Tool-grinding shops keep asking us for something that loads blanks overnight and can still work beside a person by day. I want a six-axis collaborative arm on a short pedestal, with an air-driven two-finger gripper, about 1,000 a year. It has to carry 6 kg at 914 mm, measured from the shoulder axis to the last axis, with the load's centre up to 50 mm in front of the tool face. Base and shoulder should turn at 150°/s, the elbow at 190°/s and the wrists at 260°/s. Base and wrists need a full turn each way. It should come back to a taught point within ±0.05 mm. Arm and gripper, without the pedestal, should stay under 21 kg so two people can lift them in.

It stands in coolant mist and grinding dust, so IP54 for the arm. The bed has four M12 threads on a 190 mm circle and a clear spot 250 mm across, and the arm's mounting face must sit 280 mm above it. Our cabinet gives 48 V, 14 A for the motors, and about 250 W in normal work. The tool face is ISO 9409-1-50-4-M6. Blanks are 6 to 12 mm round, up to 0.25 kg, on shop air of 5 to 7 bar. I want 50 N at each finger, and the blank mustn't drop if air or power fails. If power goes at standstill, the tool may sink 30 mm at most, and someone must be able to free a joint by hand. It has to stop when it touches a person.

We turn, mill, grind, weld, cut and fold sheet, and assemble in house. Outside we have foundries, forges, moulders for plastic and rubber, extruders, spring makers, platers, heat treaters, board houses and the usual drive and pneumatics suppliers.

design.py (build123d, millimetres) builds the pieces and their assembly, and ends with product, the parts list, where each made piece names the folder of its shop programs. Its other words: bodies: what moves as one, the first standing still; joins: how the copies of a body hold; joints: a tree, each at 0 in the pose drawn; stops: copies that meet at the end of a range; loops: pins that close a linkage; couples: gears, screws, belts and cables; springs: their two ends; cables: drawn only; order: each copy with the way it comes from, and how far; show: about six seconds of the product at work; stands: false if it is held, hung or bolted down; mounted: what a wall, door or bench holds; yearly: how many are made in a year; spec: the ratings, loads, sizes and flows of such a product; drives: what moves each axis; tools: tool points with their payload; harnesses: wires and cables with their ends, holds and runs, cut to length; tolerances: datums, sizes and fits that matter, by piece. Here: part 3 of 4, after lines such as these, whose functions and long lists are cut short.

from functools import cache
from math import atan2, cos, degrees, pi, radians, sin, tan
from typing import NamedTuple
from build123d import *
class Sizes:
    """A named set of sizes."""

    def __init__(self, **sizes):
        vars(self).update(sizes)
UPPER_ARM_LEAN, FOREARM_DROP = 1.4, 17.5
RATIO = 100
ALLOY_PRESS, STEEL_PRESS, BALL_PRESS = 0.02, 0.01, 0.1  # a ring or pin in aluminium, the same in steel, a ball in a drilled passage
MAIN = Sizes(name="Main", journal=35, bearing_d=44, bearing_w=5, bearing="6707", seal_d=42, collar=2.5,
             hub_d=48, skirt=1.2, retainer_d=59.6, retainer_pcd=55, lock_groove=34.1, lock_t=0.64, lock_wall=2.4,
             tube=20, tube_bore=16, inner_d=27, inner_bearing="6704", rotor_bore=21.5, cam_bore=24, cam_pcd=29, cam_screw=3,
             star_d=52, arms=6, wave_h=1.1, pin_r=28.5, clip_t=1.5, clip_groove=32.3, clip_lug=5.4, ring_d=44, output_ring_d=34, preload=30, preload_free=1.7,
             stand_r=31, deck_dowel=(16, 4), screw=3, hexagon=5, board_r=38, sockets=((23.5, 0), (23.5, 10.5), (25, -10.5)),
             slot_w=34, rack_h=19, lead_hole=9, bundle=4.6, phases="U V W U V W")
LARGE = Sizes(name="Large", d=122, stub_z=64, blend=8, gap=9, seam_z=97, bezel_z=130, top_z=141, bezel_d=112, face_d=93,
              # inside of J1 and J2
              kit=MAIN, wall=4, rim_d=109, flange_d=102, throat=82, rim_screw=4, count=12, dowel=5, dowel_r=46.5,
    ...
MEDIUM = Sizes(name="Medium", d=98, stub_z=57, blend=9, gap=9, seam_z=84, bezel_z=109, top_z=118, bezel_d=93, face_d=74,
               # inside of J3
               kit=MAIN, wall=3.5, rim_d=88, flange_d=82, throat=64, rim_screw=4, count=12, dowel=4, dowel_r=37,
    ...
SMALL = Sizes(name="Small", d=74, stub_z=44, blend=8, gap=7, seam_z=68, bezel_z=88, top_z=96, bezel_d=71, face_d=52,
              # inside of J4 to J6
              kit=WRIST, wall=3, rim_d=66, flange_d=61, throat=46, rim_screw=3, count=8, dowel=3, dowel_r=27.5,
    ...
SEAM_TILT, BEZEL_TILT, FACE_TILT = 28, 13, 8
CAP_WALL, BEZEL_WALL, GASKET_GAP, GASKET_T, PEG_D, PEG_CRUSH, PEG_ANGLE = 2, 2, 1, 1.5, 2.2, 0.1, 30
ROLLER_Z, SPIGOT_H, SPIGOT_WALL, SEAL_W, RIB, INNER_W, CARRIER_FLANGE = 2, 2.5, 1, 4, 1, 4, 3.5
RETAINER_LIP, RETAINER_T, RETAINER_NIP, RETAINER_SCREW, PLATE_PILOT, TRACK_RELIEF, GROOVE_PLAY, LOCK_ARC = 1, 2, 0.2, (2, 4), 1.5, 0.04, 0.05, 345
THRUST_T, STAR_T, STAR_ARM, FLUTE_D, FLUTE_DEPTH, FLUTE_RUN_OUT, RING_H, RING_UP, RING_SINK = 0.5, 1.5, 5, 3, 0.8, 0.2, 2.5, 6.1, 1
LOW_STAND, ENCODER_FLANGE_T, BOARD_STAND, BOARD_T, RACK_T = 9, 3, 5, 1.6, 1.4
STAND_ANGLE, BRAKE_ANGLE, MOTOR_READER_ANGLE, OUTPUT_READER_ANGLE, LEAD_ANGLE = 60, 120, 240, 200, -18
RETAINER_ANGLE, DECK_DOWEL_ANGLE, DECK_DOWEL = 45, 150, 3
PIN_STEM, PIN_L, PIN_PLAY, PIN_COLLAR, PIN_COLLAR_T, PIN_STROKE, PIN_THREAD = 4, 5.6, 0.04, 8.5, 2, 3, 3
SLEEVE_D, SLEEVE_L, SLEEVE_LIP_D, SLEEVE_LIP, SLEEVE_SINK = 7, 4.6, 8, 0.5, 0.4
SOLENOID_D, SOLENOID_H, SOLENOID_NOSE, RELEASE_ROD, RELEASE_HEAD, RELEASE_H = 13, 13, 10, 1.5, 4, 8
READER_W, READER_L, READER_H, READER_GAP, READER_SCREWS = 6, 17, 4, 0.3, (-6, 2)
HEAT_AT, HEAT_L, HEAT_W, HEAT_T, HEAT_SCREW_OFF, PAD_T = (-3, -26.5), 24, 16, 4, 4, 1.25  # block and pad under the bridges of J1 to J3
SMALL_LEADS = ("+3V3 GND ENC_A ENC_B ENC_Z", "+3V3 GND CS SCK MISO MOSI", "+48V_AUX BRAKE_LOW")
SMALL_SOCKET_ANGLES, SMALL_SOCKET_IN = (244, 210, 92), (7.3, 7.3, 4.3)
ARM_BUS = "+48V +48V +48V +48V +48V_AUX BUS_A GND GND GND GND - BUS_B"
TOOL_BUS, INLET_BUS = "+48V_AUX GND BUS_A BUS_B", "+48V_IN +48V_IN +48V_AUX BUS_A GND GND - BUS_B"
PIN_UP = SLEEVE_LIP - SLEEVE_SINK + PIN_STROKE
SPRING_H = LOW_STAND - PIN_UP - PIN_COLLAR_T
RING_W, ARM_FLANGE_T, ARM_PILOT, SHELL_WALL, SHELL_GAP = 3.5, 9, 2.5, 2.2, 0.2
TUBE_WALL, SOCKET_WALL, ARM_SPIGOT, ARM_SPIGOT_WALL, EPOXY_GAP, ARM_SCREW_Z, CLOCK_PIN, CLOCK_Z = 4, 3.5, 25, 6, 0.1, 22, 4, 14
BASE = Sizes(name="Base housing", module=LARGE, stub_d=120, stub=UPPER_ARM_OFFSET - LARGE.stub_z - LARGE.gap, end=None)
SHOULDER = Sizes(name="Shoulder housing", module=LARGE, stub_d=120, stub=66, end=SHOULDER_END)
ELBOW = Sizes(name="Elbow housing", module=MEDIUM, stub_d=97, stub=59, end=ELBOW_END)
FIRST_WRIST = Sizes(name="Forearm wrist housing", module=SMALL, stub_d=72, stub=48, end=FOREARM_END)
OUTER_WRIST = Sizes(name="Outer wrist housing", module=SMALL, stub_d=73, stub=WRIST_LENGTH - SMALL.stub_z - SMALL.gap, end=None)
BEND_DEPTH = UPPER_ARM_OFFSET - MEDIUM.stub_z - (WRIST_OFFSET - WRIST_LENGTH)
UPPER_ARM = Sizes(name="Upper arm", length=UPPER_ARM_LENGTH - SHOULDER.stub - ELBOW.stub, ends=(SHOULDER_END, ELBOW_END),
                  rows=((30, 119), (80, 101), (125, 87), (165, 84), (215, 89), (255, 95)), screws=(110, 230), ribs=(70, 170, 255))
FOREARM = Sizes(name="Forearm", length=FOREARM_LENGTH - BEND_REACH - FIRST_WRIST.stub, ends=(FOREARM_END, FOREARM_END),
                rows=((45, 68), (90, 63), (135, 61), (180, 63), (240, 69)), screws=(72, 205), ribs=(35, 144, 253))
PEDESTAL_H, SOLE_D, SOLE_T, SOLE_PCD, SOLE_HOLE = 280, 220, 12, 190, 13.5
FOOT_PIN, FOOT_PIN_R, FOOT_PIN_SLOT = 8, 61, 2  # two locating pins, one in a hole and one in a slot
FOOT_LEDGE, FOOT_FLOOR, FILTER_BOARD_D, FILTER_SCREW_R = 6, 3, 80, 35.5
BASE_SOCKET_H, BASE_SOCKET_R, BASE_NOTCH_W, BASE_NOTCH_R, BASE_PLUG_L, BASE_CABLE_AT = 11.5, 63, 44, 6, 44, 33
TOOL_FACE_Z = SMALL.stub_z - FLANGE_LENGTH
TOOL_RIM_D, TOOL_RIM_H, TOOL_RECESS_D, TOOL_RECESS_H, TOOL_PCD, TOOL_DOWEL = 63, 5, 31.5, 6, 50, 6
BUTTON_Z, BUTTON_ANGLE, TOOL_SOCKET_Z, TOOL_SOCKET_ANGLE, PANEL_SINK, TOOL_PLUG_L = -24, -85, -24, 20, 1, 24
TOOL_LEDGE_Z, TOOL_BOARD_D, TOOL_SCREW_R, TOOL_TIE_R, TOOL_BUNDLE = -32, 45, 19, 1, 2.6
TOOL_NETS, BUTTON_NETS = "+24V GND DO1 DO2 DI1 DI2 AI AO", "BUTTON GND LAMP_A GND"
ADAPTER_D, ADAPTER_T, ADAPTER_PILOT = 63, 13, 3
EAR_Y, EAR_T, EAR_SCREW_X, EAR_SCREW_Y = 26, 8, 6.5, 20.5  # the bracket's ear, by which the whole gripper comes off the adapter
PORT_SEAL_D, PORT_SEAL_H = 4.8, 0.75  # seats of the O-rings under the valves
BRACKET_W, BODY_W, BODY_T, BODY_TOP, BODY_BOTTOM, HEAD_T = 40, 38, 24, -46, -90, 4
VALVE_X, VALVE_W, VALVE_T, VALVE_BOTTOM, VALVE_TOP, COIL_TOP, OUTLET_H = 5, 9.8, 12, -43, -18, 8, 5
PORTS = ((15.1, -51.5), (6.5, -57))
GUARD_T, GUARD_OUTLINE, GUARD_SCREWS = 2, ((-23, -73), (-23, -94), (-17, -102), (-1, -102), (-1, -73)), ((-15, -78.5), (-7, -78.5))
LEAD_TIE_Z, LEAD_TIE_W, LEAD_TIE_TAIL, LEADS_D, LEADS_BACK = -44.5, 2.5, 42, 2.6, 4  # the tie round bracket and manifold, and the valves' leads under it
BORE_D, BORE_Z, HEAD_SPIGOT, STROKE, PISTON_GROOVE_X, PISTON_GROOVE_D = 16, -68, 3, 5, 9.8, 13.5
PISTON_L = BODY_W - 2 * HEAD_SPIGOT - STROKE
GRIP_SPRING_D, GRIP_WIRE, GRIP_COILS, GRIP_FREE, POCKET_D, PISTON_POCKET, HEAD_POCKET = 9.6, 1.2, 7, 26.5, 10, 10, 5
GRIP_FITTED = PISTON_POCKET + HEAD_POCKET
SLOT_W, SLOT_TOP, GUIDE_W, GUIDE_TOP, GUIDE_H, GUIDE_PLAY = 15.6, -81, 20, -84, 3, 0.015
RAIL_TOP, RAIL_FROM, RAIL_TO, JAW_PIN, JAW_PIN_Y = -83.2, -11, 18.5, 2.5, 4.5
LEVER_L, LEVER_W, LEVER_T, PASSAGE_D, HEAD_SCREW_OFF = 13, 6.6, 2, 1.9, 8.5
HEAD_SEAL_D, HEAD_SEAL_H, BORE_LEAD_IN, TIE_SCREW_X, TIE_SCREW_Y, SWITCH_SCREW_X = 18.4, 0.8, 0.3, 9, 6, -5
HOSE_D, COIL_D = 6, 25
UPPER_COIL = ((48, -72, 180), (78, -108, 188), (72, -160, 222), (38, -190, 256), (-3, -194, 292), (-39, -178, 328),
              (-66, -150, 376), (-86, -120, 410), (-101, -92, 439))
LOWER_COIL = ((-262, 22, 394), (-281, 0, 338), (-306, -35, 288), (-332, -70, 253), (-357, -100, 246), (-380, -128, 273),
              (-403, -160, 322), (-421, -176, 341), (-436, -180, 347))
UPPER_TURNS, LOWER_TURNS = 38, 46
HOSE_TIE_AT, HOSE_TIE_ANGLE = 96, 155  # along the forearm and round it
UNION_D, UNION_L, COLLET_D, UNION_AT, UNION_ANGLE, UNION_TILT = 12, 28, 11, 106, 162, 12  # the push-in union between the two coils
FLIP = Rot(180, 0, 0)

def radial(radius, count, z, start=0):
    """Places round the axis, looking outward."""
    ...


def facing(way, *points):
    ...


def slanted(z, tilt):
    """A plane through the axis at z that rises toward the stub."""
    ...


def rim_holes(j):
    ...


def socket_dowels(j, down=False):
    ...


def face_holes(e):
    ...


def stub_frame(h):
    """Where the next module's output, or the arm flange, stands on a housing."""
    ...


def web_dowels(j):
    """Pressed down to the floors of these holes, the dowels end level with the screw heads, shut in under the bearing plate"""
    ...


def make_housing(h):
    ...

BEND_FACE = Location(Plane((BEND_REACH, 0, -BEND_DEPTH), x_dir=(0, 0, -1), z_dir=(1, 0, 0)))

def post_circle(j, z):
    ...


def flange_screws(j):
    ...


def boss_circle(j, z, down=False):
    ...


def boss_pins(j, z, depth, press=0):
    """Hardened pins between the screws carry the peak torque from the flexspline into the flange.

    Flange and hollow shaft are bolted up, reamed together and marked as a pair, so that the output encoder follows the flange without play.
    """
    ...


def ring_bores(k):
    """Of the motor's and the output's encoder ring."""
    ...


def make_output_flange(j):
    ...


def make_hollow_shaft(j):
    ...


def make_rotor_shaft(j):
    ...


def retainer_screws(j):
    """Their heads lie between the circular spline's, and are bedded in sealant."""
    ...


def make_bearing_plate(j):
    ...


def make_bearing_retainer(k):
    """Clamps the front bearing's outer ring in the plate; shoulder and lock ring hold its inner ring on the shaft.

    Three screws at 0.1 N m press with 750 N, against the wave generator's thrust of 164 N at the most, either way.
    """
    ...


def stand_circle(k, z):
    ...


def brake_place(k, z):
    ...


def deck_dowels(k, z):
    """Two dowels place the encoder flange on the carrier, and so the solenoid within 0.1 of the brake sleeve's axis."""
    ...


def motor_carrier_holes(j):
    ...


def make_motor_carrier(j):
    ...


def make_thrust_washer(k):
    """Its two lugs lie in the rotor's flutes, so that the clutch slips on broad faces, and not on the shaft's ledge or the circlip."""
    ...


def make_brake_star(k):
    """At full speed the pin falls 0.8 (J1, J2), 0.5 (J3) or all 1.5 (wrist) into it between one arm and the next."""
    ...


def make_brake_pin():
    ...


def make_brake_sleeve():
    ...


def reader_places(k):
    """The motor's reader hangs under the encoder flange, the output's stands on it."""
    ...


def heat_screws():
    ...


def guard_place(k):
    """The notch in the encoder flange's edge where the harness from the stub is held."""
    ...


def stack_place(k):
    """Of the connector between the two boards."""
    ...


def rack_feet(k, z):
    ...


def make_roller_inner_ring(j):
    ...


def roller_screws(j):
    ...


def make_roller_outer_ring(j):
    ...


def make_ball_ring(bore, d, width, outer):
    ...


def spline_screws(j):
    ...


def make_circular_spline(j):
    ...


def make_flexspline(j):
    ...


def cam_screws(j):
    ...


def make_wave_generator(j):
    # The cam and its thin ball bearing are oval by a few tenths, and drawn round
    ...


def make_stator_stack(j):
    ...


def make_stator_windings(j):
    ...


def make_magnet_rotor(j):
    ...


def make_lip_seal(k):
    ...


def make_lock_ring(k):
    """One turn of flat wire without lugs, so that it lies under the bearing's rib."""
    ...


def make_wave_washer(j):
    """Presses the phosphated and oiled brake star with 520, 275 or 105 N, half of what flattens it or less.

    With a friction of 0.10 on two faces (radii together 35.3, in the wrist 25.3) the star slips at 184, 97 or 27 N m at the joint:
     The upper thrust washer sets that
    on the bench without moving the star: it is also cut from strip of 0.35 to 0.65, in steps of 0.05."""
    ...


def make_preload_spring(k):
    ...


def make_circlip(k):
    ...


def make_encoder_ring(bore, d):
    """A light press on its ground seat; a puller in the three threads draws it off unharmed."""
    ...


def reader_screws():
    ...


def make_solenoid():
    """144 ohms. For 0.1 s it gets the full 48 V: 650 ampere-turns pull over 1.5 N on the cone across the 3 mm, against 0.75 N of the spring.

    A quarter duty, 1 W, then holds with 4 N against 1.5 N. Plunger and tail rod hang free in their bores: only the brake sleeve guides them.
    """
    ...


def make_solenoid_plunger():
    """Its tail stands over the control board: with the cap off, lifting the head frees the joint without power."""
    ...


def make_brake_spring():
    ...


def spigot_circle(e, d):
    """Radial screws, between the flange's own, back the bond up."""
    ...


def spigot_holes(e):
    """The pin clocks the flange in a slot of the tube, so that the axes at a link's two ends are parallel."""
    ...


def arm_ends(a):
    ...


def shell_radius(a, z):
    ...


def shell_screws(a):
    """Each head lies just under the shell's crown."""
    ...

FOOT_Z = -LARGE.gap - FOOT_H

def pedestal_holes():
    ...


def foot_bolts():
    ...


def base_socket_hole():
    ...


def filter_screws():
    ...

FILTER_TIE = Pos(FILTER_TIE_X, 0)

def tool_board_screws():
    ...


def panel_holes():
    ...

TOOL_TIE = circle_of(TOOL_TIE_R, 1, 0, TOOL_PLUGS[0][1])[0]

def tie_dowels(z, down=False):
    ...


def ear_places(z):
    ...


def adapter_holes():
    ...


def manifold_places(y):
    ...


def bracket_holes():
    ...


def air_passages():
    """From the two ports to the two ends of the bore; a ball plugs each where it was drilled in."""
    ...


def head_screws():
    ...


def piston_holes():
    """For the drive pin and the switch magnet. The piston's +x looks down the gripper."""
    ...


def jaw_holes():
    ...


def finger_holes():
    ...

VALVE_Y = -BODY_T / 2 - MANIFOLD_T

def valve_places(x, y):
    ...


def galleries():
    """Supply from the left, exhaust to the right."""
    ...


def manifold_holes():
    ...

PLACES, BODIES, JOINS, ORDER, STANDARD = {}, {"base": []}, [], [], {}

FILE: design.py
JOINTS, COUPLES, DRIVES, STOPS, SPRINGS = [], [], [], [], []
SCREW_NAMES = {"ISO4762": "Cap screw", "ISO7380": "Button screw", "ISO10642": "Countersunk screw"}


def point(frame, *local):
    return [round(v, 3) for v in (frame * Pos(*local)).position]


def way(frame, *local):
    return [round(v, 6) for v in (frame * Pos(*local)).position - frame.position]


def place(name, body, frame, spots=(Location(),)):
    """Sets copies of a piece on a body, and gives their names."""
    copies = PLACES.setdefault(name, [])
    names = [f"{name}-{len(copies) + n + 1}" for n in range(len(spots))]
    copies += [frame * spot for spot in spots]
    BODIES.setdefault(body, []).extend(names)
    return names


def screws(kind, d, length, body, frame, spots, name=None):
    name = f"{name or SCREW_NAMES[kind]} M{d}x{length}"
    STANDARD[name] = {"bought": f"{kind} M{d}x{length}"}
    return place(name, body, frame, spots)


def dowels(d, length, body, frame, spots, sunk=None):
    STANDARD[f"Dowel {d}x{length}"] = {"bought": f"ISO2338 {d}x{length}"}
    return place(f"Dowel {d}x{length}", body, frame, [spot * Pos(0, 0, -(sunk or length / 2)) for spot in spots])


def hard_dowels(d, length, body, frame, spots, sunk):
    name = f"Hardened dowel {d}x{length}"
    STANDARD[name] = {"bought": f"hardened dowel pin {d} m6 x {length}, steel, ISO 8734", "material": "hardened steel, 60 HRC", "finish": "ground steel",
                      "grams": round(0.006 * d**2 * length, 2)}
    return place(name, body, frame, [spot * Pos(0, 0, -sunk) for spot in spots])


def o_rings(bore, cord, body, frame, spots):
    STANDARD[f"O-ring {bore}x{cord}"] = {"bought": f"ORING {bore}x{cord}"}
    return place(f"O-ring {bore}x{cord}", body, frame, spots)


def put(names, frame=None, local=(0, 0, 1), travel=160):
    return {"put": names, "from": way(frame, *local), "travel": travel} if frame else {"put": names}


def group(name, steps):
    ORDER.append({"group": name, "steps": steps})
    return ["@" + name]


def join(names, host, how):
    JOINS.extend([name, host[0], how] for name in names)


def level(z):
    return [Pos(0, 0, z)]


def build_module(name, h, frame, output, body, output_body):
    """One joint module: its housing stands at frame on body, and its output at output on output_body."""
    j, k, rotor, brake, clutch = h.module, h.module.kit, f"{name} rotor", f"{name} brake", f"{name} brake star"
    front, long = (0, 0, -1), {LARGE: (18, 16, 18, 16, 14, 25), MEDIUM: (16, 14, 16, 16, 12, 22), SMALL: (12, 12, 12, 12, 10, 20)}[j]
    m = Sizes(name=name, size=j, frame=frame, output=output, body=body, output_body=output_body)

    m.housing = place(h.name, body, frame)
    roller = place(f"{j.name} roller bearing outer ring", body, frame, level(ROLLER_Z)) + place(f"{j.name} roller bearing inner ring", output_body, output, level(ROLLER_Z))
    roller_bolts = screws("ISO4762", j.screw, long[0], body, frame * Pos(0, 0, ROLLER_Z), roller_screws(j).seats)
    flange = place(f"{j.name} output flange", output_body, output)
    flange_bolts = screws("ISO4762", j.screw, long[1], output_body, output, flange_screws(j).seats)
    pins = dowels(j.dowel, 2 * j.dowel, output_body, output, socket_dowels(j).at)
    spline = place(f"{j.name} circular spline", body, frame)
    spline_pins = dowels(j.screw, j.spline_dowel, body, frame, web_dowels(j).at, web_dowels(j).depth)
    spline_bolts = screws("ISO4762", j.screw, long[2], body, frame, spline_screws(j).at)
    cup = place(f"{j.name} flexspline", output_body, output)
    tube = place(f"{j.name} hollow shaft", output_body, output)
    boss_bolts = screws("ISO4762", j.boss_screw, long[3], output_body, output, boss_circle(j, ROLLER_Z + 2 * j.boss_t))
    grease_ring = o_rings(j.spline_d, 1, body, frame, level(j.spline_z + 0.4))
    drive_pins = hard_dowels(j.boss_pin, round(4 * j.boss_t), output_body, output, boss_pins(j, ROLLER_Z, j.boss_t).at, 2 * j.boss_t)
    join(pins + drive_pins, flange, "press")
    join(spline_pins, m.housing, "press")

    plate = place(f"{j.name} bearing plate", body, frame)
    retainer = place(f"{k.name} bearing retainer", body, frame, level(j.front_z))
    retainer_bolts = screws("ISO4762", *RETAINER_SCREW, body, frame, retainer_screws(j).seats)
    lock = place(f"{k.name} lock ring", rotor, frame, level(j.front_z - k.lock_t))
    seal = place(f"{k.name} lip seal", body, frame, level(j.seal_z))
    outers = place(f"{k.name} rotor bearing outer ring", body, frame, level(j.front_z) + level(j.floating_z))
    inners = place(f"{k.name} rotor bearing inner ring", rotor, frame, level(j.front_z) + level(j.floating_z))
    preload = place(f"{k.name} preload spring", body, frame, level(j.floating_z + k.bearing_w))
    steady = place(f"{k.name} shaft bearing outer ring", rotor, frame, level(j.rear_z)) + place(f"{k.name} shaft bearing inner ring", output_body, frame, level(j.rear_z))
    shaft = place(f"{j.name} rotor shaft", rotor, frame)
    magnets = place(f"{j.name} magnet rotor", rotor, frame, level(j.magnet_z))
    cam = place(f"{j.name} wave generator", rotor, frame)
    cam_bolts = screws("ISO4762", k.cam_screw, long[4], rotor, frame, cam_screws(j).at)
    carrier = place(f"{j.name} motor carrier", body, frame)
    stator = place(f"{j.name} stator", body, frame, level(j.stack_z))
    m.windings = place(f"{j.name} stator windings", body, frame, level(j.stack_z))
    sleeve = place("Brake sleeve", body, frame, brake_place(k, j.back_z - SLEEVE_SINK))
    deck_pins = dowels(DECK_DOWEL, k.deck_dowel[0], body, frame, deck_dowels(k, j.back_z), k.deck_dowel[1])
    motor_bolts = screws("ISO4762", j.screw, long[5], body, frame, motor_carrier_holes(j)[0].at)
    join(seal + outers[:1], plate, "press")
    join(sleeve + deck_pins, carrier, "press")
    join(inners + steady[:1], shaft, "press")
    join(magnets, shaft, "glue")
    join(stator, carrier, "glue")

    thrust = place(f"{k.name} thrust washer", rotor, frame, level(j.back_z) + level(j.clip_z - THRUST_T))
    star = place(f"{k.name} brake star", clutch, frame, level(j.star_z))
    wave = place(f"{j.name} wave washer", rotor, frame, level(j.star_z + STAR_T))
    clip = place(f"{k.name} circlip", rotor, frame, level(j.clip_z))
    pin = place("Brake pin", brake, frame, brake_place(k, j.back_z + PIN_UP))
    seat = brake_place(k, j.encoder_z - SPRING_H)
    plunger = place("Brake solenoid plunger", brake, frame, seat)
    spring = place("Brake spring", body, frame, seat)
    m.solenoid = place("Brake solenoid", body, frame, brake_place(k, j.deck_z))

    motor_ring = place(f"{k.name} motor encoder ring", rotor, frame, level(j.back_z + RING_UP))
    output_ring = place(f"{k.name} output encoder ring", output_body, frame, level(j.deck_z))
    low_stands = place(f"{k.name} flange standoff", body, frame, stand_circle(k, j.back_z))
    m.deck = place(f"{j.name} encoder flange", body, frame, level(j.encoder_z))
    tail = place(f"{k.name} tail ring", body, frame, level(j.deck_z - RING_SINK))
    m.guard = place(f"{k.name} wire guard", body, frame * Pos(0, 0, j.encoder_z) * guard_place(k))
    m.reader_frames = [frame * Pos(0, 0, j.encoder_z) * spot for spot in reader_places(k)]
    m.readers = place("Motor encoder reader", body, m.reader_frames[0]) + place("Output encoder reader", body, m.reader_frames[1])
    reader_bolts = [screws("ISO4762", 2, 4, body, spot, reader_screws().seats) for spot in m.reader_frames]
    posts = place(f"{j.name} cap post", body, frame, post_circle(j, j.deck_z))
    stands = [place(f"{k.name} {board} standoff", body, frame, stand_circle(k, z)) for board, z in (("power", j.deck_z), ("control", j.power_z + BOARD_T))]
    m.power = place(f"{j.drive} power board", body, frame, level(j.power_z))
    header = place("Stack header", body, frame, [Pos(*stack_place(k), j.power_z + BOARD_T)])
    m.control = place(f"{k.name} control board", body, frame, level(j.control_z))
    receptacle = place("Stack socket", body, frame, [Pos(*stack_place(k), j.control_z)])
    m.rack_frame = frame * Pos(k.stand_r * cos(radians(STAND_ANGLE)), 0, j.control_z + BOARD_T)
    m.rack = place(f"{k.name} wire rack", body, m.rack_frame)
    m.rack_bolts = screws("ISO7380", k.screw, 6, body, m.rack_frame, rack_feet(k, RACK_T))
    board_bolt = screws("ISO7380", k.screw, 6, body, frame, stand_circle(k, j.control_z + BOARD_T)[1:2])
    join(motor_ring, shaft, "press")
    join(output_ring, tube, "press")
    join(tail + m.guard, m.deck, "press")
    join(header, m.power, "solder")
    join(receptacle, m.control, "solder")
    cooling = []
    if k is MAIN:
        under_bridge = frame * Pos(*HEAT_AT, j.deck_z)
        block, pad = place("Heat block", body, under_bridge), place("Gap pad", body, under_bridge, level(HEAT_T))
        cooling = [block, screws("ISO4762", 2, 4, body, under_bridge, heat_screws().seats), pad]
        join(pad, block, "glue")  # tacky on this side

    rotor_set = group(rotor, [put(shaft), put(magnets, frame), put([inners[1], outers[1]], frame), put(steady, frame)])
    stator_set = group(f"{name} stator", [put(carrier), put(sleeve, frame), put(deck_pins, frame), put(preload, frame, front), put(stator + m.windings, frame, front)])
    # The seal goes in last, so that a tube can back the front bearing's inner ring while the rotor is pressed into it.
    motor = group(f"{name} motor", [put(plate), put([inners[0], outers[0]], frame), put(retainer, frame), put(retainer_bolts, frame, front),
                                    put(rotor_set, frame), put(lock, frame, front),
                                    *[put(names, frame) for names in (stator_set, thrust[:1], star, wave, thrust[1:], clip, motor_ring)],
                                    *[put(names, frame, front) for names in (seal, cam, cam_bolts)]])
    deck_set = group(f"{name} encoder flange", [put(m.deck), *[put(names, frame) for names in (tail, m.solenoid + plunger, m.readers[1:], reader_bolts[1], *cooling, posts)],
                                                *[put(names, frame, front) for names in (spring, pin, m.readers[:1], reader_bolts[0])], {"put": m.guard, "in_place": "opened"}])
    flange_set = group(f"{name} output flange", [put(flange), put(pins, frame, front), put(drive_pins, frame)])
    power_set = group(f"{name} power board", [put(m.power), put(header, frame)])
    control_set = group(f"{name} control board", [put(m.control), put(receptacle, frame, front)])
    from_front = (roller, roller_bolts, flange_set, flange_bolts)
    from_rear = (spline_pins, spline, spline_bolts, cup, tube, boss_bolts, grease_ring, motor, motor_bolts, low_stands, deck_set,
                 stands[0], output_ring, power_set, stands[1], control_set, board_bolt)
    m.group = group(f"{name} module", [put(m.housing), *[put(names, frame, front) for names in from_front], *[put(names, frame) for names in from_rear]])

    # J1 and J2 stand on their outputs and turn their housings; the others turn their outputs.
    # The joint's own controller stores which turn it is on, and asks for it to be confirmed if the angle has changed while it was off.
    # The cabinet keeps the arm out of the pedestal, the base plug and its cable: J2 stays within 120 of upright while J1 is within 45 of the plug.
    inverted = j is LARGE
    axis = {"at": point(frame, 0, 0, 0), "axis": way(frame, 0, 0, 1)}
    JOINTS.append({"name": name, "type": "hinge", "on": output_body if inverted else body, "moves": body if inverted else output_body, **axis, "range": [-360, 360]})
    JOINTS.append({"name": rotor, "type": "hinge", "on": body, "moves": rotor, **axis})
    JOINTS.append({"name": clutch, "type": "hinge", "on": rotor, "moves": clutch, **axis, "holds_by": wave + star})  # slips when the pin drops in at speed
    JOINTS.append({"name": brake, "type": "slide", "on": body, "moves": brake, "at": point(frame * seat[0], 0, 0, 0), "axis": axis["axis"], "range": [-PIN_STROKE, 0]})
    COUPLES.append({"follows": rotor, "drive": name, "ratio": RATIO if inverted else -RATIO, "between": cam + cup, "unit": True})
    DRIVES.append({"joint": name, "by": stator + magnets, "rated": j.rated, "peak": j.peak, "speed": j.speed, "brake": True})
    DRIVES.append({"joint": brake, "by": m.solenoid + plunger, "rated": 1.5, "peak": 4, "speed": 100})
    STOPS.extend([{"joint": brake, "at": 0, "between": plunger + m.solenoid}, {"joint": brake, "at": -PIN_STROKE, "between": pin + sleeve}])
    SPRINGS.append({"copy": spring[0], "from": [brake, point(frame * seat[0], 0, 0, 0)], "to": [body, point(frame * seat[0], 0, 0, SPRING_H)]})
    return m


def close_gap(m):
    """The radial screws from the next link into a module's output flange, and the ring and band over them."""
    j = m.size
    for spot in rim_holes(j).at:
        ORDER.append(put(screws("ISO7380", j.rim_screw, 2 * j.rim_screw + 2, m.output_body, m.output, [spot]), m.output * spot, travel=14))
    slit = m.output * Rot(0, 0, 90 if m.name in ("J1", "J6") else -90)
    m.ring = place(f"{j.name} support ring", m.output_body, slit)
    m.band = place(f"{j.name} gap band", m.output_body, slit)
    join(m.ring, m.receiver, "clamp")
    ORDER.extend([{"put": m.ring, "in_place": "opened"}, {"put": m.band, "in_place": "wound"}])  # the band is endless: it waits on the housing and is slid over the ring


def close_cap(m):
    j = m.size
    gasket = place(f"{j.name} cap gasket", m.body, m.frame, [slanted(j.seam_z, SEAM_TILT).location])
    cap = place(f"{j.name} cap", m.body, m.frame)
    bolts = screws("ISO7380", j.kit.screw, 6, m.body, m.frame, post_circle(j, j.post_z + CAP_WALL))
    bezel = place(f"{j.name} bezel", m.body, m.frame)
    join(gasket, m.housing, "glue")  # closed-cell EPDM, self-adhesive on this side
    join(bezel, cap, "press")
    ORDER.extend(put(names, m.frame, travel=70) for names in (m.rack, m.rack_bolts, gasket, cap, bolts, bezel))

def build_arm(a, frame, body, next_module):
    """Each flange is first bolted to its housing; the tube is then bonded over the two spigots with epoxy, and screwed to them."""
    tube, mounts, locks = place(f"{a.name} tube", body, frame), [], []
    for e, end in zip(a.ends, arm_ends(a)):
        at, clock_at, spots = frame * end, spigot_holes(e)[1].at, spigot_circle(e, e.tube)
        flange = place(e.name, body, at)
        pins = dowels(e.dowel, 2 * e.dowel, body, at, face_holes(e)[1].at)
        clock = dowels(CLOCK_PIN, 2 * CLOCK_PIN, body, at, clock_at, CLOCK_PIN + 1)
        bolts = screws("ISO4762", e.screw, e.length, body, at * Pos(0, 0, ARM_FLANGE_T), face_holes(e)[0].at)
        join(flange, tube, "glue")
        join(pins + clock, flange, "press")
        pinned = group(f"{flange[0]} with its pins", [put(flange), put(pins, at, (0, 0, -1), 30), put(clock, at * clock_at[0], travel=40)])
        mounts.append([put(pinned, at), put(bolts, at)])
        locks.append([put(screws("ISO7380", 4, 10, body, at, [spot]), at * spot, travel=14) for spot in spots])
    far_end = group(f"{next_module.name} with its flange", [put(next_module.group), *mounts[1]])
    ORDER.extend([*mounts[0], put(tube, frame), *locks[0], put(far_end, frame), *locks[1]])


def close_arm(a, frame, body):
    for side in (frame, frame * Rot(0, 0, 180)):
        ORDER.append(put(place(f"{a.name} shell", body, side), side, (0, 1, 0), 70))
        bolts = screws("ISO10642", 3, 12, body, side, [h.at[0] * Pos(0, 0, -1) for h in shell_screws(a)], "Shell screw")
        STANDARD["Shell screw M3x12"]["finish"] = "white paint"
        ORDER.append(put(bolts, side, (0, 1, 0), 30))


# ---------------------------------------------------------------- the chain of frames, from the floor to the tool
def far_housing(frame, a, h):
    return frame * Pos(0, 0, a.length) * FLIP * stub_frame(h).inverse()


MOUNT = Pos(0, 0, PEDESTAL_H)
OUT_1 = MOUNT * Pos(0, 0, -FOOT_Z)
HOUSING_1 = OUT_1 * Rot(0, 0, -90)
OUT_2 = HOUSING_1 * stub_frame(BASE)
HOUSING_2 = OUT_2 * Rot(0, 0, -UPPER_ARM_LEAN)
UPPER_ARM_FRAME = HOUSING_2 * stub_frame(SHOULDER)
HOUSING_3 = far_housing(UPPER_ARM_FRAME, UPPER_ARM, ELBOW)
OUT_3 = HOUSING_3 * Rot(0, 0, UPPER_ARM_LEAN + FOREARM_DROP - 90)
FOREARM_FRAME = OUT_3 * BEND_FACE
HOUSING_4 = far_housing(FOREARM_FRAME, FOREARM, FIRST_WRIST)
OUT_4 = HOUSING_4 * Rot(0, 0, FOREARM_DROP)
HOUSING_5 = OUT_4 * stub_frame(OUTER_WRIST).inverse()
OUT_5 = HOUSING_5 * Rot(0, 0, 90)
HOUSING_6 = OUT_6 = OUT_5 * stub_frame(OUTER_WRIST).inverse()
TOOL = OUT_6 * Pos(0, 0, TOOL_FACE_Z)

J1 = build_module("J1", BASE, HOUSING_1, OUT_1, "shoulder", "base")
J2 = build_module("J2", SHOULDER, HOUSING_2, OUT_2, "upper arm", "shoulder")
J3 = build_module("J3", ELBOW, HOUSING_3, OUT_3, "upper arm", "forearm")
J4 = build_module("J4", FIRST_WRIST, HOUSING_4, OUT_4, "forearm", "wrist 1")
J5 = build_module("J5", OUTER_WRIST, HOUSING_5, OUT_5, "wrist 1", "wrist 2")
J6 = build_module("J6", OUTER_WRIST, HOUSING_6, OUT_6, "wrist 2", "tool")
AXES = (J1, J2, J3, J4, J5, J6)
BASE_SOCKET = OUT_1 * base_socket_hole().seats[0]
BUTTON, TOOL_SOCKET = (OUT_6 * spot for spot in panel_holes().seats)


def build_base():
    floor = Location()
    sole, tube, top = place("Pedestal sole", "base", floor), place("Pedestal tube", "base", floor), place("Pedestal top", "base", floor, level(PEDESTAL_H))
    join(sole + top, tube, "weld")  # MAG all round; the upper seam is ground flush
    J1.receiver = place("Foot", "base", OUT_1)
    pins = dowels(FOOT_PIN, 2 * FOOT_PIN, "base", MOUNT, pedestal_holes()[1].at)
    join(pins, top, "press")
    steps = [pins, J1.receiver, screws("ISO4762", 8, 20, "base", OUT_1, foot_bolts().seats), place("Filter board", "base", OUT_1, level(FOOT_Z + FOOT_LEDGE)),
             screws("ISO7380", 3, 6, "base", OUT_1 * Pos(0, 0, BOARD_T), filter_screws().at)]
    STANDARD["Cap screw M8x20"]["finish"] = "blackened steel"
    ORDER.extend([put(sole), *[put(names, floor) for names in (tube, top, *steps)]])
    ORDER.extend(put(place(name, "base", BASE_SOCKET), BASE_SOCKET, travel=40) for name in ("Base socket", "Base plug"))


def build_tool_flange():
    J6.receiver = place("Tool flange", "tool", OUT_6)
    board = place("Tool board", "tool", OUT_6, level(TOOL_LEDGE_Z))
    bolts = screws("ISO7380", 2.5, 6, "tool", OUT_6 * Pos(0, 0, BOARD_T), tool_board_screws().at)
    return group("tool flange", [put(J6.receiver), put(board, OUT_6), put(bolts, OUT_6), put(place("Guiding button", "tool", BUTTON), BUTTON, travel=20),
                                 put(place("Tool socket", "tool", TOOL_SOCKET), TOOL_SOCKET, travel=20)])


SIDES = (TOOL, TOOL * Rot(0, 0, 180))
VALVES = [TOOL * Pos(x, VALVE_Y, 0) for x in (VALVE_X, -VALVE_X)]
VALVE_NAMES = ("Closing valve", "Opening valve")  # without power the first stays open and the second shut, so that air keeps the jaws closed
THROTTLES = [TOOL * Location(Plane((x, -BODY_T / 2, z), x_dir=inlet, z_dir=(0, -1, 0))) for (x, z), inlet in zip(PORTS, ((0, 0, -1), (-1, 0, 0)))]
SUPPLY_ELBOW = TOOL * Location(Plane(galleries()[0].position, x_dir=(0, 0, 1), z_dir=(-1, 0, 0)))
SUPPLY_FITTING, THROTTLE_FITTING = (11, 18, 17), (7.5, 8.5, 14, 4)  # body, height of the tube's axis, reach, needle


def build_gripper():
    front, down, right = (0, -1, 0), (0, 0, -1), (1, 0, 0)
    body = place("Gripper body", "tool", TOOL)
    steps = [put(body)]
    for passage in air_passages():
        size = round(passage.d + BALL_PRESS, 1)
        STANDARD[f"Plug ball {size:g}"] = {"bought": f"BALL {size:g}"}
        balls = place(f"Plug ball {size:g}", "tool", TOOL, [spot * Pos(0, 0, -0.55 * size) for spot in passage.at])
        join(balls, body, "press")
        steps.append(put(balls, TOOL * passage.at[0], travel=10))

    at_piston = TOOL * Pos(STROKE / 2, 0, BORE_Z) * Rot(0, 90, 0)
    piston = place("Piston", "right jaw", at_piston)
    rings = o_rings(PISTON_GROOVE_D, 1.5, "right jaw", at_piston, level(PISTON_GROOVE_X) + level(-PISTON_GROOVE_X))
    magnet = place("Piston magnet", "right jaw", at_piston, [piston_holes()[1].at[0] * Pos(0, 0, -piston_holes()[1].depth)])
    at_spring = at_piston * Pos(0, 0, PISTON_L / 2 - PISTON_POCKET)
    spring = place("Grip spring", "tool", at_spring)
    SPRINGS.append({"copy": spring[0], "from": ["right jaw", point(at_spring, 0, 0, 0)], "to": ["tool", point(at_spring, 0, 0, GRIP_FITTED)]})
    pivot = dowels(JAW_PIN, 5, "tool", TOOL, level(SLOT_TOP), LEVER_T)
    lever = place("Reversing lever", "lever", TOOL, [Location((0, 0, RAIL_TOP + 0.1), degrees(atan2(STROKE / 2, JAW_PIN_Y)))])
    jaws, pins, fingers = [], [], []
    for side, jaw_body, kind, length, sunk in zip(SIDES, ("right jaw", "left jaw"), (hard_dowels, dowels), (24, 8), (6.8, 6)):
        jaws.append(place("Jaw", jaw_body, side))
        pins.append(kind(JAW_PIN, length, jaw_body, side, jaw_holes()[1].at, sunk))
        fingers += [put(place("Finger", jaw_body, side), side, down, 30), put(screws("ISO10642", 3, 10, jaw_body, side, jaw_holes()[0].at), side, right, 20)]
        join(pins[-1], jaws[-1], "press")
    join(magnet, piston, "glue")
    join(pivot, body, "press")
    join(pins[0], piston, "press")
    piston_set = group("piston", [put(piston), put(magnet, TOOL, (0, 1, 0), 10), put(rings[:1], at_piston, travel=10), put(rings[1:], at_piston, down, 10)])
    steps += [put(piston_set, TOOL, right, 45), put(pivot, TOOL, down, 20), put(lever, TOOL, down, 20), put(jaws[0], SIDES[0], right, 45), put(jaws[1], SIDES[1], right, 45),
              put(pins[0] + pins[1], TOOL, down, 40), put(spring, TOOL, right, 30)]
    for side in SIDES:
        seal = o_rings(BORE_D, 1, "tool", side, radial(BODY_W / 2 - HEAD_SEAL_H / 2, 1, BORE_Z))
        steps += [put(names, side, right, 20) for names in (seal, place("End head", "tool", side), screws("ISO10642", 3, 10, "tool", side, head_screws().at))]
    stop = screws("ISO4762", 3, 12, "right jaw", TOOL, [finger_holes().at[2] * Pos(0, 0, 7)])
    guard = place("Jaw guard", "tool", TOOL, [Plane.XZ.offset(BODY_T / 2).location])
    guard_bolts = screws("ISO7380", 2.5, 6, "tool", TOOL, facing(front, *[(x, -BODY_T / 2 - GUARD_T, z) for x, z in GUARD_SCREWS]), "Guard screw")
    switch_bolt = screws("ISO4762", 2, 6, "tool", TOOL, facing((0, 1, 0), (SWITCH_SCREW_X, BODY_T / 2 + 2, BORE_Z - 10)))
    steps += [*fingers, put(stop, TOOL, right, 20)]
    steps += [put(guard, TOOL, front, 20), put(guard_bolts, TOOL, front, 20), put(place("Jaw switch", "tool", TOOL), TOOL, (0, 1, 0), 20), put(switch_bolt, TOOL, (0, 1, 0), 20)]
    for at in THROTTLES:
        steps.append(put(place("Speed controller", "tool", at) + place("Speed controller knob", "tool", at, level(THROTTLE_FITTING[1] + 5)), at, travel=30))

    locators = [dowels(3, 6, "tool", TOOL, tie_dowels(z).at) for z in (BODY_TOP, -ADAPTER_T)]
    bracket, adapter = place("Valve bracket", "tool", TOOL), place("Gripper adapter", "tool", TOOL)
    clock = dowels(TOOL_DOWEL, 2 * TOOL_DOWEL, "tool", TOOL, adapter_holes()[2].at)
    join(locators[0], body, "press")
    join(locators[1], bracket, "press")
    join(clock, adapter, "press")
    steps += [put(names, TOOL, travel=60) for names in (locators[0], bracket, locators[1], screws("ISO4762", 4, 35, "tool", TOOL, bracket_holes()[0].seats))]

    port_seals = o_rings(2.5, 1, "tool", TOOL, [mouth * Pos(0, 0, -PORT_SEAL_H / 2) for mouth in manifold_holes()[2].at])
    valves = [put(place("Valve manifold", "tool", TOOL)), put(place("Supply elbow", "tool", SUPPLY_ELBOW), SUPPLY_ELBOW, travel=20),
              put(place("Silencer", "tool", TOOL, galleries()[1:]), TOOL, right, 20), put(port_seals, TOOL, front, 10)]
    for name, at in zip(VALVE_NAMES, VALVES):
        valve = place(f"{name} body", "tool", at) + place(f"{name} coil", "tool", at) + place(f"{name} lamp", "tool", at, facing(front, (0, 0.5 - VALVE_T, VALVE_TOP + 11)))
        valves += [put(valve, TOOL, front, 20), put(screws("ISO4762", 2, 16, "tool", at, valve_places(0, -VALVE_T)), TOOL, front, 25)]
    steps += [put(group("manifold", valves), TOOL, front, 40), put(screws("ISO4762", 3, 30, "tool", TOOL, manifold_places(VALVE_Y)), TOOL, front, 40)]
    gripper, plate = group("gripper", steps), group("adapter", [put(adapter), put(clock, TOOL, travel=20)])
    ORDER.extend([put(plate, TOOL, down, 30), put(screws("ISO4762", 6, 14, "tool", TOOL, adapter_holes()[0].seats), TOOL, down), put(gripper, TOOL, down, 30),
                  put(screws("ISO4762", 5, 16, "tool", TOOL, ear_places(-ADAPTER_T - EAR_T)), TOOL, down), put(place("Tool plug", "tool", TOOL_SOCKET), TOOL_SOCKET, travel=20)])
    for name in ("Cap screw M3x30", "Guard screw M2.5x6"):
        STANDARD[name]["finish"] = "blackened steel"

    pivot_at, across = point(TOOL, 0, 0, RAIL_TOP + 1), way(TOOL, *right)
    JOINTS.extend([{"name": "grip", "type": "slide", "on": "tool", "moves": "right jaw", "at": point(TOOL, 0, 0, BORE_Z), "axis": way(TOOL, -1, 0, 0), "range": [0, STROKE]},
                   {"name": "lever", "type": "hinge", "on": "tool", "moves": "lever", "at": pivot_at, "axis": way(TOOL, 0, 0, 1)},
                   {"name": "left jaw", "type": "slide", "on": "tool", "moves": "left jaw", "at": pivot_at, "axis": across, "range": [0, STROKE]}])
    STOPS.extend({"joint": "grip", "at": at, "between": [piston[0], head]} for at, head in ((0, "End head-1"), (STROKE, "End head-2")))
    DRIVES.append({"joint": "grip", "by": body + piston, "rated": 100, "peak": 140, "speed": 50})  # bore 16 at 5 and 7 bar
    return [{"between": ["lever", jaw_body], "type": "slot", "at": point(side, STROKE / 2, -JAW_PIN_Y, RAIL_TOP + 1), "axis": way(TOOL, 0, 0, 1),
             "along": way(side, *Vector(STROKE / 2, -JAW_PIN_Y, 0).normalized())} for side, jaw_body in zip(SIDES, ("right jaw", "left jaw"))]


J2.receiver, J4.receiver, J5.receiver = J1.housing, J5.housing, J6.housing
build_base()
for m in (J1, J2):
    ORDER.append(put(m.group, m.output))
    close_gap(m)
build_arm(UPPER_ARM, UPPER_ARM_FRAME, "upper arm", J3)
J3.receiver = place("Elbow bend", "forearm", OUT_3)
ORDER.append(put(J3.receiver, OUT_3, (0, 0, -1)))
close_gap(J3)
build_arm(FOREARM, FOREARM_FRAME, "forearm", J4)
for m, link in ((J4, J5.group), (J5, J6.group), (J6, build_tool_flange())):
    ORDER.append(put(link, m.output, (0, 0, -1)))
    close_gap(m)
for m in AXES:
    close_cap(m)
close_arm(UPPER_ARM, UPPER_ARM_FRAME, "upper arm")
close_arm(FOREARM, FOREARM_FRAME, "forearm")
LOOPS = build_gripper()
HOSE_TIE = FOREARM_FRAME * Location((0, 0, HOSE_TIE_AT), HOSE_TIE_ANGLE)
UNION = FOREARM_FRAME * Rot(0, 0, UNION_ANGLE) * Pos(0, shell_radius(FOREARM, UNION_AT), UNION_AT) * Rot(-UNION_TILT, 0, 0) * Pos(0, COLLET_D / 2, 0)
ORDER.append(put(place("Hose union", "forearm", UNION), UNION, (0, 1, 0), 30))
for name, body, frame, host in (("Hose tie", "forearm", HOSE_TIE, "Forearm shell-1"), ("Lead tie", "tool", TOOL * Pos(0, 0, LEAD_TIE_Z), "Valve manifold-1")):
    tie = place(name, body, frame)
    join(tie, [host], "tie")
    ORDER.append({"put": tie, "in_place": "tied"})


# ================================================================ the coiled air line
def coil(body, spine, turns, start):
    """Four points a turn, each with its direction, round a curve; start is the side on which the first lies."""
    curve, r, steps = Edge.make_spline([Vector(point(MOUNT, *p)) for p in spine]), (COIL_D - HOSE_D) / 2, 4 * turns
    side, points = Vector(start), []
    for n in range(steps + 1):
        along = curve % (n / steps)
        side = (side - along * side.dot(along)).normalized()
        heading = along.cross(side) * (2 * pi * r) + along * (curve.length / turns)
        points.append([body, [round(v, 1) for v in curve @ (n / steps) + side * r], [round(v, 3) for v in heading.normalized()]])
        side = along.cross(side)
    return points


UPPER_HOSE = [["base", [75, 95, HOSE_D / 2], [0, 0, 1]], ["base", point(MOUNT, 70, 60, 10), [0, 0, 1]], ["shoulder", point(MOUNT, 58, 40, 160), [-0.3, -0.4, 0.85]],
              ["shoulder", point(MOUNT, 30, -25, 197), [0, -1, 0]], *coil("upper arm", UPPER_COIL, UPPER_TURNS, (0, 0, 1)),
              ["forearm", point(MOUNT, -109, -68, 459), [-0.3, 0.35, 0.9]],
              ["forearm", point(HOSE_TIE, 0, shell_radius(FOREARM, HOSE_TIE_AT) + HOSE_D / 2 + 0.1, 0), way(HOSE_TIE, -0.5, 0.1, 0.85)],
              ["forearm", point(UNION, 0, 0, 0), way(UNION, 0, 0, 1)], ["forearm", point(UNION, 0, 0, UNION_L / 2 - 1), way(UNION, 0, 0, 1)]]
LOWER_HOSE = [["forearm", point(UNION, 0, 0, UNION_L / 2 + 1), way(UNION, 0, 0, 1)], ["forearm", point(UNION, 0, 0, UNION_L), way(UNION, 0, 0, 1)],
              ["forearm", point(MOUNT, -234, 1, 469), [-0.55, 0.5, -0.67]], *coil("forearm", LOWER_COIL, LOWER_TURNS, (1, 0, 0)),
              ["tool", point(TOOL, 2, -56, 34), [-0.9, 0.25, -0.35]], ["tool", point(SUPPLY_ELBOW, SUPPLY_FITTING[2], 0, SUPPLY_FITTING[1]), [0, 0, -1]]]


# ================================================================ wiring
# Motors: 48 V, 14 A (25 A for a second), from the cabinet: base cable, filter board, then from power board to power board on four wires a pole.
# That is J1 or J2 at rated torque and full speed (11.2 A); when several axes work hard at once, the cabinet shares it out by slowing the move.
# The closed foot holds no fuse. Cable and arm lie behind two hydraulic-magnetic breakers in the cabinet's current distributor, which are reset by hand:
# 16 A for the motors, which it carries without end at any temperature (25 A for ten seconds), and 2 A for the auxiliary wire.
# The elbow's board feeds the three wrists, 7.9 A at their ratings, through a slow 10 A fuse in a holder under the elbow's cap.
# Auxiliary: 48 V, 0.8 A, on a wire of its own: the brakes, which are lifted one after another, and all converters.
# 12 V, 0.6 A, from each power board's converter: gate drivers and control board.
# 3.3 V, 0.5 A, from each control board's converter: controller, RS-485 transceiver and both encoders.
# 24 V, 0.6 A, from the tool board's converter: the tool socket, for the two valves (DO1, DO2) and the jaw switch (DI1).
# A motor hangs on J3 of its power board (13.1 A at the peak on two contacts a phase, in the wrist 6.2 A on one) and its brake on J5;
# its encoders on J2 and J3 of its control board. The base socket's shell earths the foot.
# The guard's switch ramps the arm to rest. The stop button does the same, and after 0.5 s its relay opens the contactors of both supplies.
# No motor can feed the auxiliary wire, so the gate drivers go dead and every brake pin drops, whatever the software does.
# The chopper for the braking current lies on the arm's side of breakers and contactors. The closing valve stays open without current, so air and spring keep hold of the blank.
HARNESSES = []
BUS_COLOURS = {"+48V": "red", "GND": "black", "+48V_AUX": "yellow", "BUS_A": "white", "BUS_B": "green"}
RAILS = {"+48V_IN": "+48V", "+48V_WRIST": "+48V"}  # ahead of the filter's coil, and behind the elbow's fuse
BUS_AMPS, WRIST_AMPS, AUX_AMPS, TOOL_AMPS = 14, 7.9, 0.8, 0.4
LEAD_COLOURS = ("red", "black", "white", "green", "yellow", "blue", "grey", "brown")


def about(frame, r, angle, z):
    return point(frame * Rot(0, 0, angle), r, 0, z)


def socket(board, ref):
    return {"board": board[0], "ref": ref}


def leads(copy, frame, at, out, row, pitch):
    return {"on": copy, "by": "lead", "at": point(frame, *at), "out": way(frame, *out), "row": way(frame, *row), "pitch": pitch}


def pigtail(name, after, unit, board, run, nets, size, amps, **cover):
    """A unit's own leads, crimped into a plug."""
    wires = [[net, f"unit.{n}", f"board.{n}", f"{size} {LEAD_COLOURS[nets.split().index(net)]}", amps] for n, net in enumerate(nets.split(), 1)]
    HARNESSES.append({"name": name, "after": after, "ends": {"unit": unit, "board": board}, "runs": [{"via": ["unit", *run, "board"], **cover}], "wires": wires})


def wire_module(m):
    j, k, after = m.size, m.size.kit, m.group[0]
    motor_length, *lengths = {LARGE: (80, 37, 34, 26), MEDIUM: (70, 36, 34, 26), SMALL: (62, 33, 30, 21)}[j]
    motor = leads(m.windings[0], m.frame * Rot(0, 0, LEAD_ANGLE), (j.spline_d / 2 - j.stator_rim, 0, j.lead_z - 0.6), (1, 0, 0), (0, 1, 0), k.lead_hole / 4.4)
    pigtail(f"{m.name} motor", after, motor, socket(m.power, "J3") | {"fitted_in_place": True}, [motor_length, about(m.frame, j.d / 2 - j.wall - 3, LEAD_ANGLE, j.power_z)],
            k.phases, "AWG20 PTFE flex", j.motor_amps / k.phases.count("U"), cover="white braid")
    units = [leads(reader, frame, (READER_W / 2, 6, READER_H / 2), (1, 0, 0), (0, 1, 0), 0.75) for reader, frame in zip(m.readers, m.reader_frames)]
    units.append(leads(m.solenoid[0], m.frame * brake_place(k, j.deck_z)[0], (SOLENOID_D / 2, 0, 3), (1, 0, 0), (0, 1, 0), 0.75))
    sockets = socket(m.control, "J2"), socket(m.control, "J3"), socket(m.power, "J5")
    bends = [(k.board_r + 3, angle, j.power_z + 2) for angle in SMALL_SOCKET_ANGLES[:2]] + [(k.board_r + 3.5, BRAKE_ANGLE - 15, j.power_z - 1)]
    for name, unit, end, length, bend, nets in zip(("motor encoder", "output encoder", "brake"), units, sockets, lengths, bends, SMALL_LEADS):
        pigtail(f"{m.name} {name}", after, unit, end, [length, about(m.frame, *bend)], nets, "AWG30 PTFE", 0.1)


def shaft_side(m):
    """From a module's middle socket under its rack and out through its hollow shaft."""
    j, k = m.size, m.size.kit
    tie = {"tie": m.rack[0], "at": point(m.rack_frame, 0, 0, k.rack_h - RACK_T - k.bundle / 2), "along": way(m.frame, 1, 0, 0), "after": m.rack_bolts[0]}
    return Sizes(end=socket(m.power, "J1") | {"after": J6.band[0], "fitted_in_place": True, "keyed": "by its length"}, hold=tie, inside=[14 if k is MAIN else 10.5],
                 nets=ARM_BUS.replace("+48V ", "+48V_WRIST ") if j is MEDIUM else ARM_BUS,
                 way=[point(m.frame, 0, 0, j.control_z), point(m.frame, 0, 0, j.cam_z), point(m.frame, 0, 0, -j.gap)])


def stub_side(m):
    """From a module's outer socket through its wire guard and out through its stub."""
    j, k = m.size, m.size.kit
    guard = {"by": m.guard[0], "at": point(m.frame * guard_place(k), 0, 0, j.encoder_z + ENCODER_FLANGE_T / 2), "along": way(m.frame, 0, 0, 1)}
    length, crown = (48, 27) if k is MAIN else (38, 19)
    return Sizes(end=socket(m.power, "J2"), hold=guard, inside=[length, about(m.frame, k.board_r - 3.5, 20, j.power_z + crown)],
                 nets=ARM_BUS, way=[point(m.frame, j.d / 2 + 2, 0, j.stub_z)])


def board_side(board, ref, nets, frame, bundle, length):
    """From a socket of the filter or tool board to the tie under the hollow shaft."""
    tie = {"tie": board[0], "at": point(frame, 0, 0, BOARD_T + bundle / 2), "along": way(frame, 1, 0, 0)}
    return Sizes(end=socket(board, ref), hold=tie, inside=[length], nets=nets, way=[])


def bus_pins(nets):
    """The pins of a plug, with their nets, by what they carry."""
    return {rail: [(pin, net) for pin, net in enumerate(nets.split(), 1) if RAILS.get(net, net) == rail] for rail in BUS_COLOURS}


def bus_wires(a, b, size, amps):
    """Fine-stranded PTFE wires, thin enough for the stretch on a joint's axis to take all of its twist.

    In degrees a metre each way, asked and borne: J1 2470 and J2 2720 of 2990 (AWG22), J3 2950 of 3440 (AWG24), the wrist 3670 of 3950 (AWG26).
    """
    wires = []
    for rail, colour in BUS_COLOURS.items():
        links = list(zip(bus_pins(a)[rail], bus_pins(b)[rail]))
        for (here, first), (there, second) in links:
            gauge, load = ("AWG26", 0.05) if "BUS" in rail else ("AWG24" if amps == BUS_AMPS else "AWG26", min(amps, AUX_AMPS)) if "AUX" in rail else (size, round(amps / len(links), 1))
            wires.append([first if first == second else f"{first}>{second}", f"a.{here}", f"b.{there}", f"{gauge} PTFE flex {colour}", load])
    return wires


def bus(name, after, a, b, between, size, amps, cover="sleeve"):
    """between: the free length from hold to hold, and points along it.

    Through a joint the wires lie side by side with slack, in a loose sleeve that is tied at one end only and keeps them off the shaft's mouths.
    Only the two RS-485 wires are laid up as a pair there, with one turn in 80.
    """
    runs = [{"via": [key, *side.inside, f"{key} hold"], "cover": "twisted"} for key, side in (("a", a), ("b", b))]
    runs.append({"via": ["a hold", between[0], *a.way, *between[1:], *b.way[::-1], "b hold"], "cover": cover})
    HARNESSES.append({"name": name, "after": after[0], "ends": {"a": a.end, "b": b.end}, "holds": {"a hold": a.hold, "b hold": b.hold}, "runs": runs,
                      "wires": bus_wires(a.nets, b.nets, size, amps)})


for m in AXES:
    wire_module(m)
FILTER, TOOL_BOARD = ["Filter board-1"], ["Tool board-1"]
FILTER_SIDE = board_side(FILTER, "J2", ARM_BUS, MOUNT * Pos(0, 0, FOOT_LEDGE) * FILTER_TIE, MAIN.bundle, 10)
TOOL_SIDE = board_side(TOOL_BOARD, "J1", TOOL_BUS, OUT_6 * Pos(0, 0, TOOL_LEDGE_Z) * TOOL_TIE, TOOL_BUNDLE, 9)
THROUGH_FOREARM = [point(OUT_3, 15, 0, 14 - BEND_DEPTH), point(FOREARM_FRAME, 0, 0, 0), point(FOREARM_FRAME, 0, 0, FOREARM.length)]
bus("Foot to J1", FILTER, FILTER_SIDE, shaft_side(J1), [171], "AWG22", BUS_AMPS)
bus("J1 to J2", J2.band, stub_side(J1), shaft_side(J2), [187], "AWG22", BUS_AMPS)
bus("J2 to J3", J3.band, stub_side(J2), stub_side(J3), [385], "AWG22", BUS_AMPS, "twisted braid")
bus("J3 to J4", J4.band, shaft_side(J3), stub_side(J4), [545, *THROUGH_FOREARM], "AWG24", WRIST_AMPS)
bus("J4 to J5", J4.band, shaft_side(J4), stub_side(J5), [143], "AWG26", 2 * WRIST_AMPS / 3)
bus("J5 to J6", J5.band, shaft_side(J5), stub_side(J6), [143], "AWG26", WRIST_AMPS / 3)
bus("J6 to tool", TOOL_BOARD, shaft_side(J6), TOOL_SIDE, [133], "AWG26", TOOL_AMPS)

HARNESSES.append({"name": "Base socket", "after": "Base socket-1", "runs": [{"via": ["a", 46, "b"], "cover": "twisted"}],
                  "ends": {"a": leads("Base socket-1", BASE_SOCKET, (0, 0, -10), (0, 0, -1), (0, 1, 0), 1.7), "b": socket(FILTER, "J1") | {"fitted_in_place": True}},
                  "wires": bus_wires(INLET_BUS.replace("- ", ""), INLET_BUS, "AWG18", BUS_AMPS)})
BASE_CORES = [[net, str(pin), str(pin), BUS_COLOURS[rail] + " 0.25 mm2" * ("BUS" in rail), 0.05 if "BUS" in rail else AUX_AMPS if "AUX" in rail else BUS_AMPS / 2]
              for rail, pins in bus_pins(INLET_BUS.replace("- ", "")).items() for pin, net in pins] + [["PE", "8", "8", "green-yellow", 0]]
HARNESSES.append({"name": "Base cable", "runs": [["plug", 345, point(MOUNT, 32, -122, -77), point(MOUNT, 42, -130, -170), "cabinet"]],
                  "ends": {"plug": {"on": "Base socket-1", "drawn": "Base plug-1", "by": "M17 8", "at": point(BASE_SOCKET, 24, 0, BASE_CABLE_AT), "out": [0, 0, -1]},
                           "cabinet": {"by": "open", "at": [125, -130, 5.5], "out": [-1, 0, 0]}},
                  "cables": [{"kind": "8x1.0 screened hybrid cable with one twisted pair", "d": 9.5, "from": "plug", "to": "cabinet", "cores": BASE_CORES}]})
pigtail("Tool socket", "Tool socket-1", leads("Tool socket-1", TOOL_SOCKET, (0, 0, -10), (0, 0, -1), (0, 1, 0), 0.75), socket(TOOL_BOARD, "J2") | {"fitted_in_place": True},
        [28, about(OUT_6, 17, 35, -16)], TOOL_NETS, "AWG30 PTFE", 0.3)
pigtail("Guiding button", "Guiding button-1", leads("Guiding button-1", BUTTON, (0, 0, -11), (0, 0, -1), (0, 1, 0), 0.75), socket(TOOL_BOARD, "J3"),
        [30, about(OUT_6, 14, -65, -16)], BUTTON_NETS, "AWG30 PTFE", 0.02)

HARNESSES.append({
    "name": "Gripper",
    "ends": {"plug": {"on": "Tool socket-1", "drawn": "Tool plug-1", "by": "M8 8", "at": point(TOOL_SOCKET, 0, 0, TOOL_PLUG_L), "out": way(TOOL_SOCKET, 0, 0, 1)},
             "strip": {"by": "strip", "body": "tool", "at": point(TOOL, 35, 5, -28), "along": [-0.7, -0.25, -0.67]},  # four crimped splices in a shrink sleeve
             "switch": leads("Jaw switch-1", TOOL, (STROKE / 2 - 11, BODY_T / 2 + 2, BORE_Z), (-1, 0, 0), (0, 0, 1), 1.2),
             **{f"valve {n}": leads(f"{VALVE_NAMES[n - 1]} coil-1", at, (0, -VALVE_T / 2, COIL_TOP), (0, 0, 1), (0, 1, 0), 1.5) for n, at in enumerate(VALVES, 1)}},
    "holds": {"side": {"by": "Lead tie-1", "at": point(TOOL, (BODY_W + LEADS_D) / 2, VALVE_Y + LEADS_BACK, LEAD_TIE_Z), "along": [0, 0, 1]},
              "back": {"by": "tape", "on": "Valve bracket-1", "at": point(TOOL, -5, BODY_T / 2 + 1.4, -26), "along": [1, 0, 0]}},
    "runs": [{"via": ["plug", 92, point(TOOL, 73, 26, 3), "strip"], "cover": "shrink"}, ["strip", 105, point(TOOL, 30, -12, -74), "side"],
             ["side", 82, point(TOOL, 28, -35, -4), point(TOOL, 13, -41, 16), "valve 1"], ["side", 94, point(TOOL, 30, -33, -2), point(TOOL, 6, -44, 18), "valve 2"],
             ["strip", 60, point(TOOL, 27, 14, -40), "back", 145, point(TOOL, -49, 15, -20), point(TOOL, -62, 12, -40), point(TOOL, -42, 13, -65), "switch"]],
    "cables": [{"kind": "4x0.14 cable", "d": 4.2, "from": "plug", "to": "strip",
                "cores": [[net, pin, pin, colour, 0.1] for net, pin, colour in (("+24V", "1", "red"), ("DO1", "3", "black"), ("DO2", "4", "brown"), ("DI1", "5", "grey"))]},
               {"kind": "2x0.14 grey cable", "d": 2.6, "from": "strip", "to": "switch", "cores": [["+24V", "1", "1", "brown", 0.01], ["DI1", "5", "2", "blue", 0.01]]}],
    "wires": [["+24V", "strip.1", "valve 1.1", "AWG26 red", 0.03], ["DO1", "strip.3", "valve 1.2", "AWG26 black", 0.03],
              ["+24V", "strip.1", "valve 2.1", "AWG26 red", 0.03], ["DO2", "strip.4", "valve 2.2", "AWG26 brown", 0.03]]})
for n, (length, loop) in enumerate(((76, [(10, -31, -88)]), (92, [(-12, -40, -76), (-30, -32, -80), (-33, -24, -64)]))):
    ends = {"valve": {"on": f"{VALVE_NAMES[n]} body-1", "by": "fitting", "at": point(VALVES[n], 0, -VALVE_T / 2, VALVE_BOTTOM - OUTLET_H), "out": [0, 0, -1]},
            "port": {"on": f"Speed controller-{n + 1}", "by": "fitting", "at": point(THROTTLES[n], THROTTLE_FITTING[2], 0, THROTTLE_FITTING[1]), "out": way(THROTTLES[n], 1, 0, 0)}}
    HARNESSES.append({"name": f"Air tube {n + 1}", "ends": ends, "runs": [["valve", length, *[point(TOOL, *p) for p in loop], "port"]],
                      "cables": [{"kind": "clear PU hose 3x2", "d": 3, "from": "valve", "to": "port"}]})


def copies(name, piece):
    return [spot * piece for spot in PLACES[name]]


if __name__ == "__main__":
    assembly = Compound(children=[
        *copies("Base housing", make_housing(BASE)),  # Base housing
        *copies("Large roller bearing outer ring", make_roller_outer_ring(LARGE)),  # Large roller bearing outer ring
        *copies("Large roller bearing inner ring", make_roller_inner_ring(LARGE)),  # Large roller bearing inner ring
        *copies("Large output flange", make_output_flange(LARGE)),  # Large output flange
        *copies("Large circular spline", make_circular_spline(LARGE)),  # Large circular spline
        *copies("Large flexspline", make_flexspline(LARGE)),  # Large flexspline
        *copies("Large hollow shaft", make_hollow_shaft(LARGE)),  # Large hollow shaft
        *copies("Large bearing plate", make_bearing_plate(LARGE)),  # Large bearing plate
        *copies("Main bearing retainer", make_bearing_retainer(MAIN)),  # Main bearing retainer
        *copies("Main lock ring", make_lock_ring(MAIN)),  # Main lock ring
        *copies("Main lip seal", make_lip_seal(MAIN)),  # Main lip seal
        *copies("Main rotor bearing outer ring", make_ball_ring(MAIN.journal, MAIN.bearing_d, MAIN.bearing_w, True)),  # Main rotor bearing outer ring
        *copies("Main rotor bearing inner ring", make_ball_ring(MAIN.journal, MAIN.bearing_d, MAIN.bearing_w, False)),  # Main rotor bearing inner ring
        *copies("Main preload spring", make_preload_spring(MAIN)),  # Main preload spring
        *copies("Main shaft bearing outer ring", make_ball_ring(MAIN.tube, MAIN.inner_d, INNER_W, True)),  # Main shaft bearing outer ring
        *copies("Main shaft bearing inner ring", make_ball_ring(MAIN.tube, MAIN.inner_d, INNER_W, False)),  # Main shaft bearing inner ring
        *copies("Large rotor shaft", make_rotor_shaft(LARGE)),  # Large rotor shaft
        *copies("Large magnet rotor", make_magnet_rotor(LARGE)),  # Large magnet rotor
        *copies("Large wave generator", make_wave_generator(LARGE)),  # Large wave generator
        *copies("Large motor carrier", make_motor_carrier(LARGE)),  # Large motor carrier
        *copies("Large stator", make_stator_stack(LARGE)),  # Large stator

        *copies("Large stator windings", make_stator_windings(LARGE)),  # Large stator windings
        *copies("Brake sleeve", make_brake_sleeve()),  # Brake sleeve
        *copies("Main thrust washer", make_thrust_washer(MAIN)),  # Main thrust washer
        *copies("Main brake star", make_brake_star(MAIN)),  # Main brake star
        *copies("Large wave washer", make_wave_washer(LARGE)),  # Large wave washer
        *copies("Main circlip", make_circlip(MAIN)),  # Main circlip
        *copies("Brake pin", make_brake_pin()),  # Brake pin
        *copies("Brake solenoid plunger", make_solenoid_plunger()),  # Brake solenoid plunger
        *copies("Brake spring", make_brake_spring()),  # Brake spring
        *copies("Brake solenoid", make_solenoid()),  # Brake solenoid
        *copies("Main motor encoder ring", make_encoder_ring(ring_bores(MAIN)[0], MAIN.ring_d)),  # Main motor encoder ring
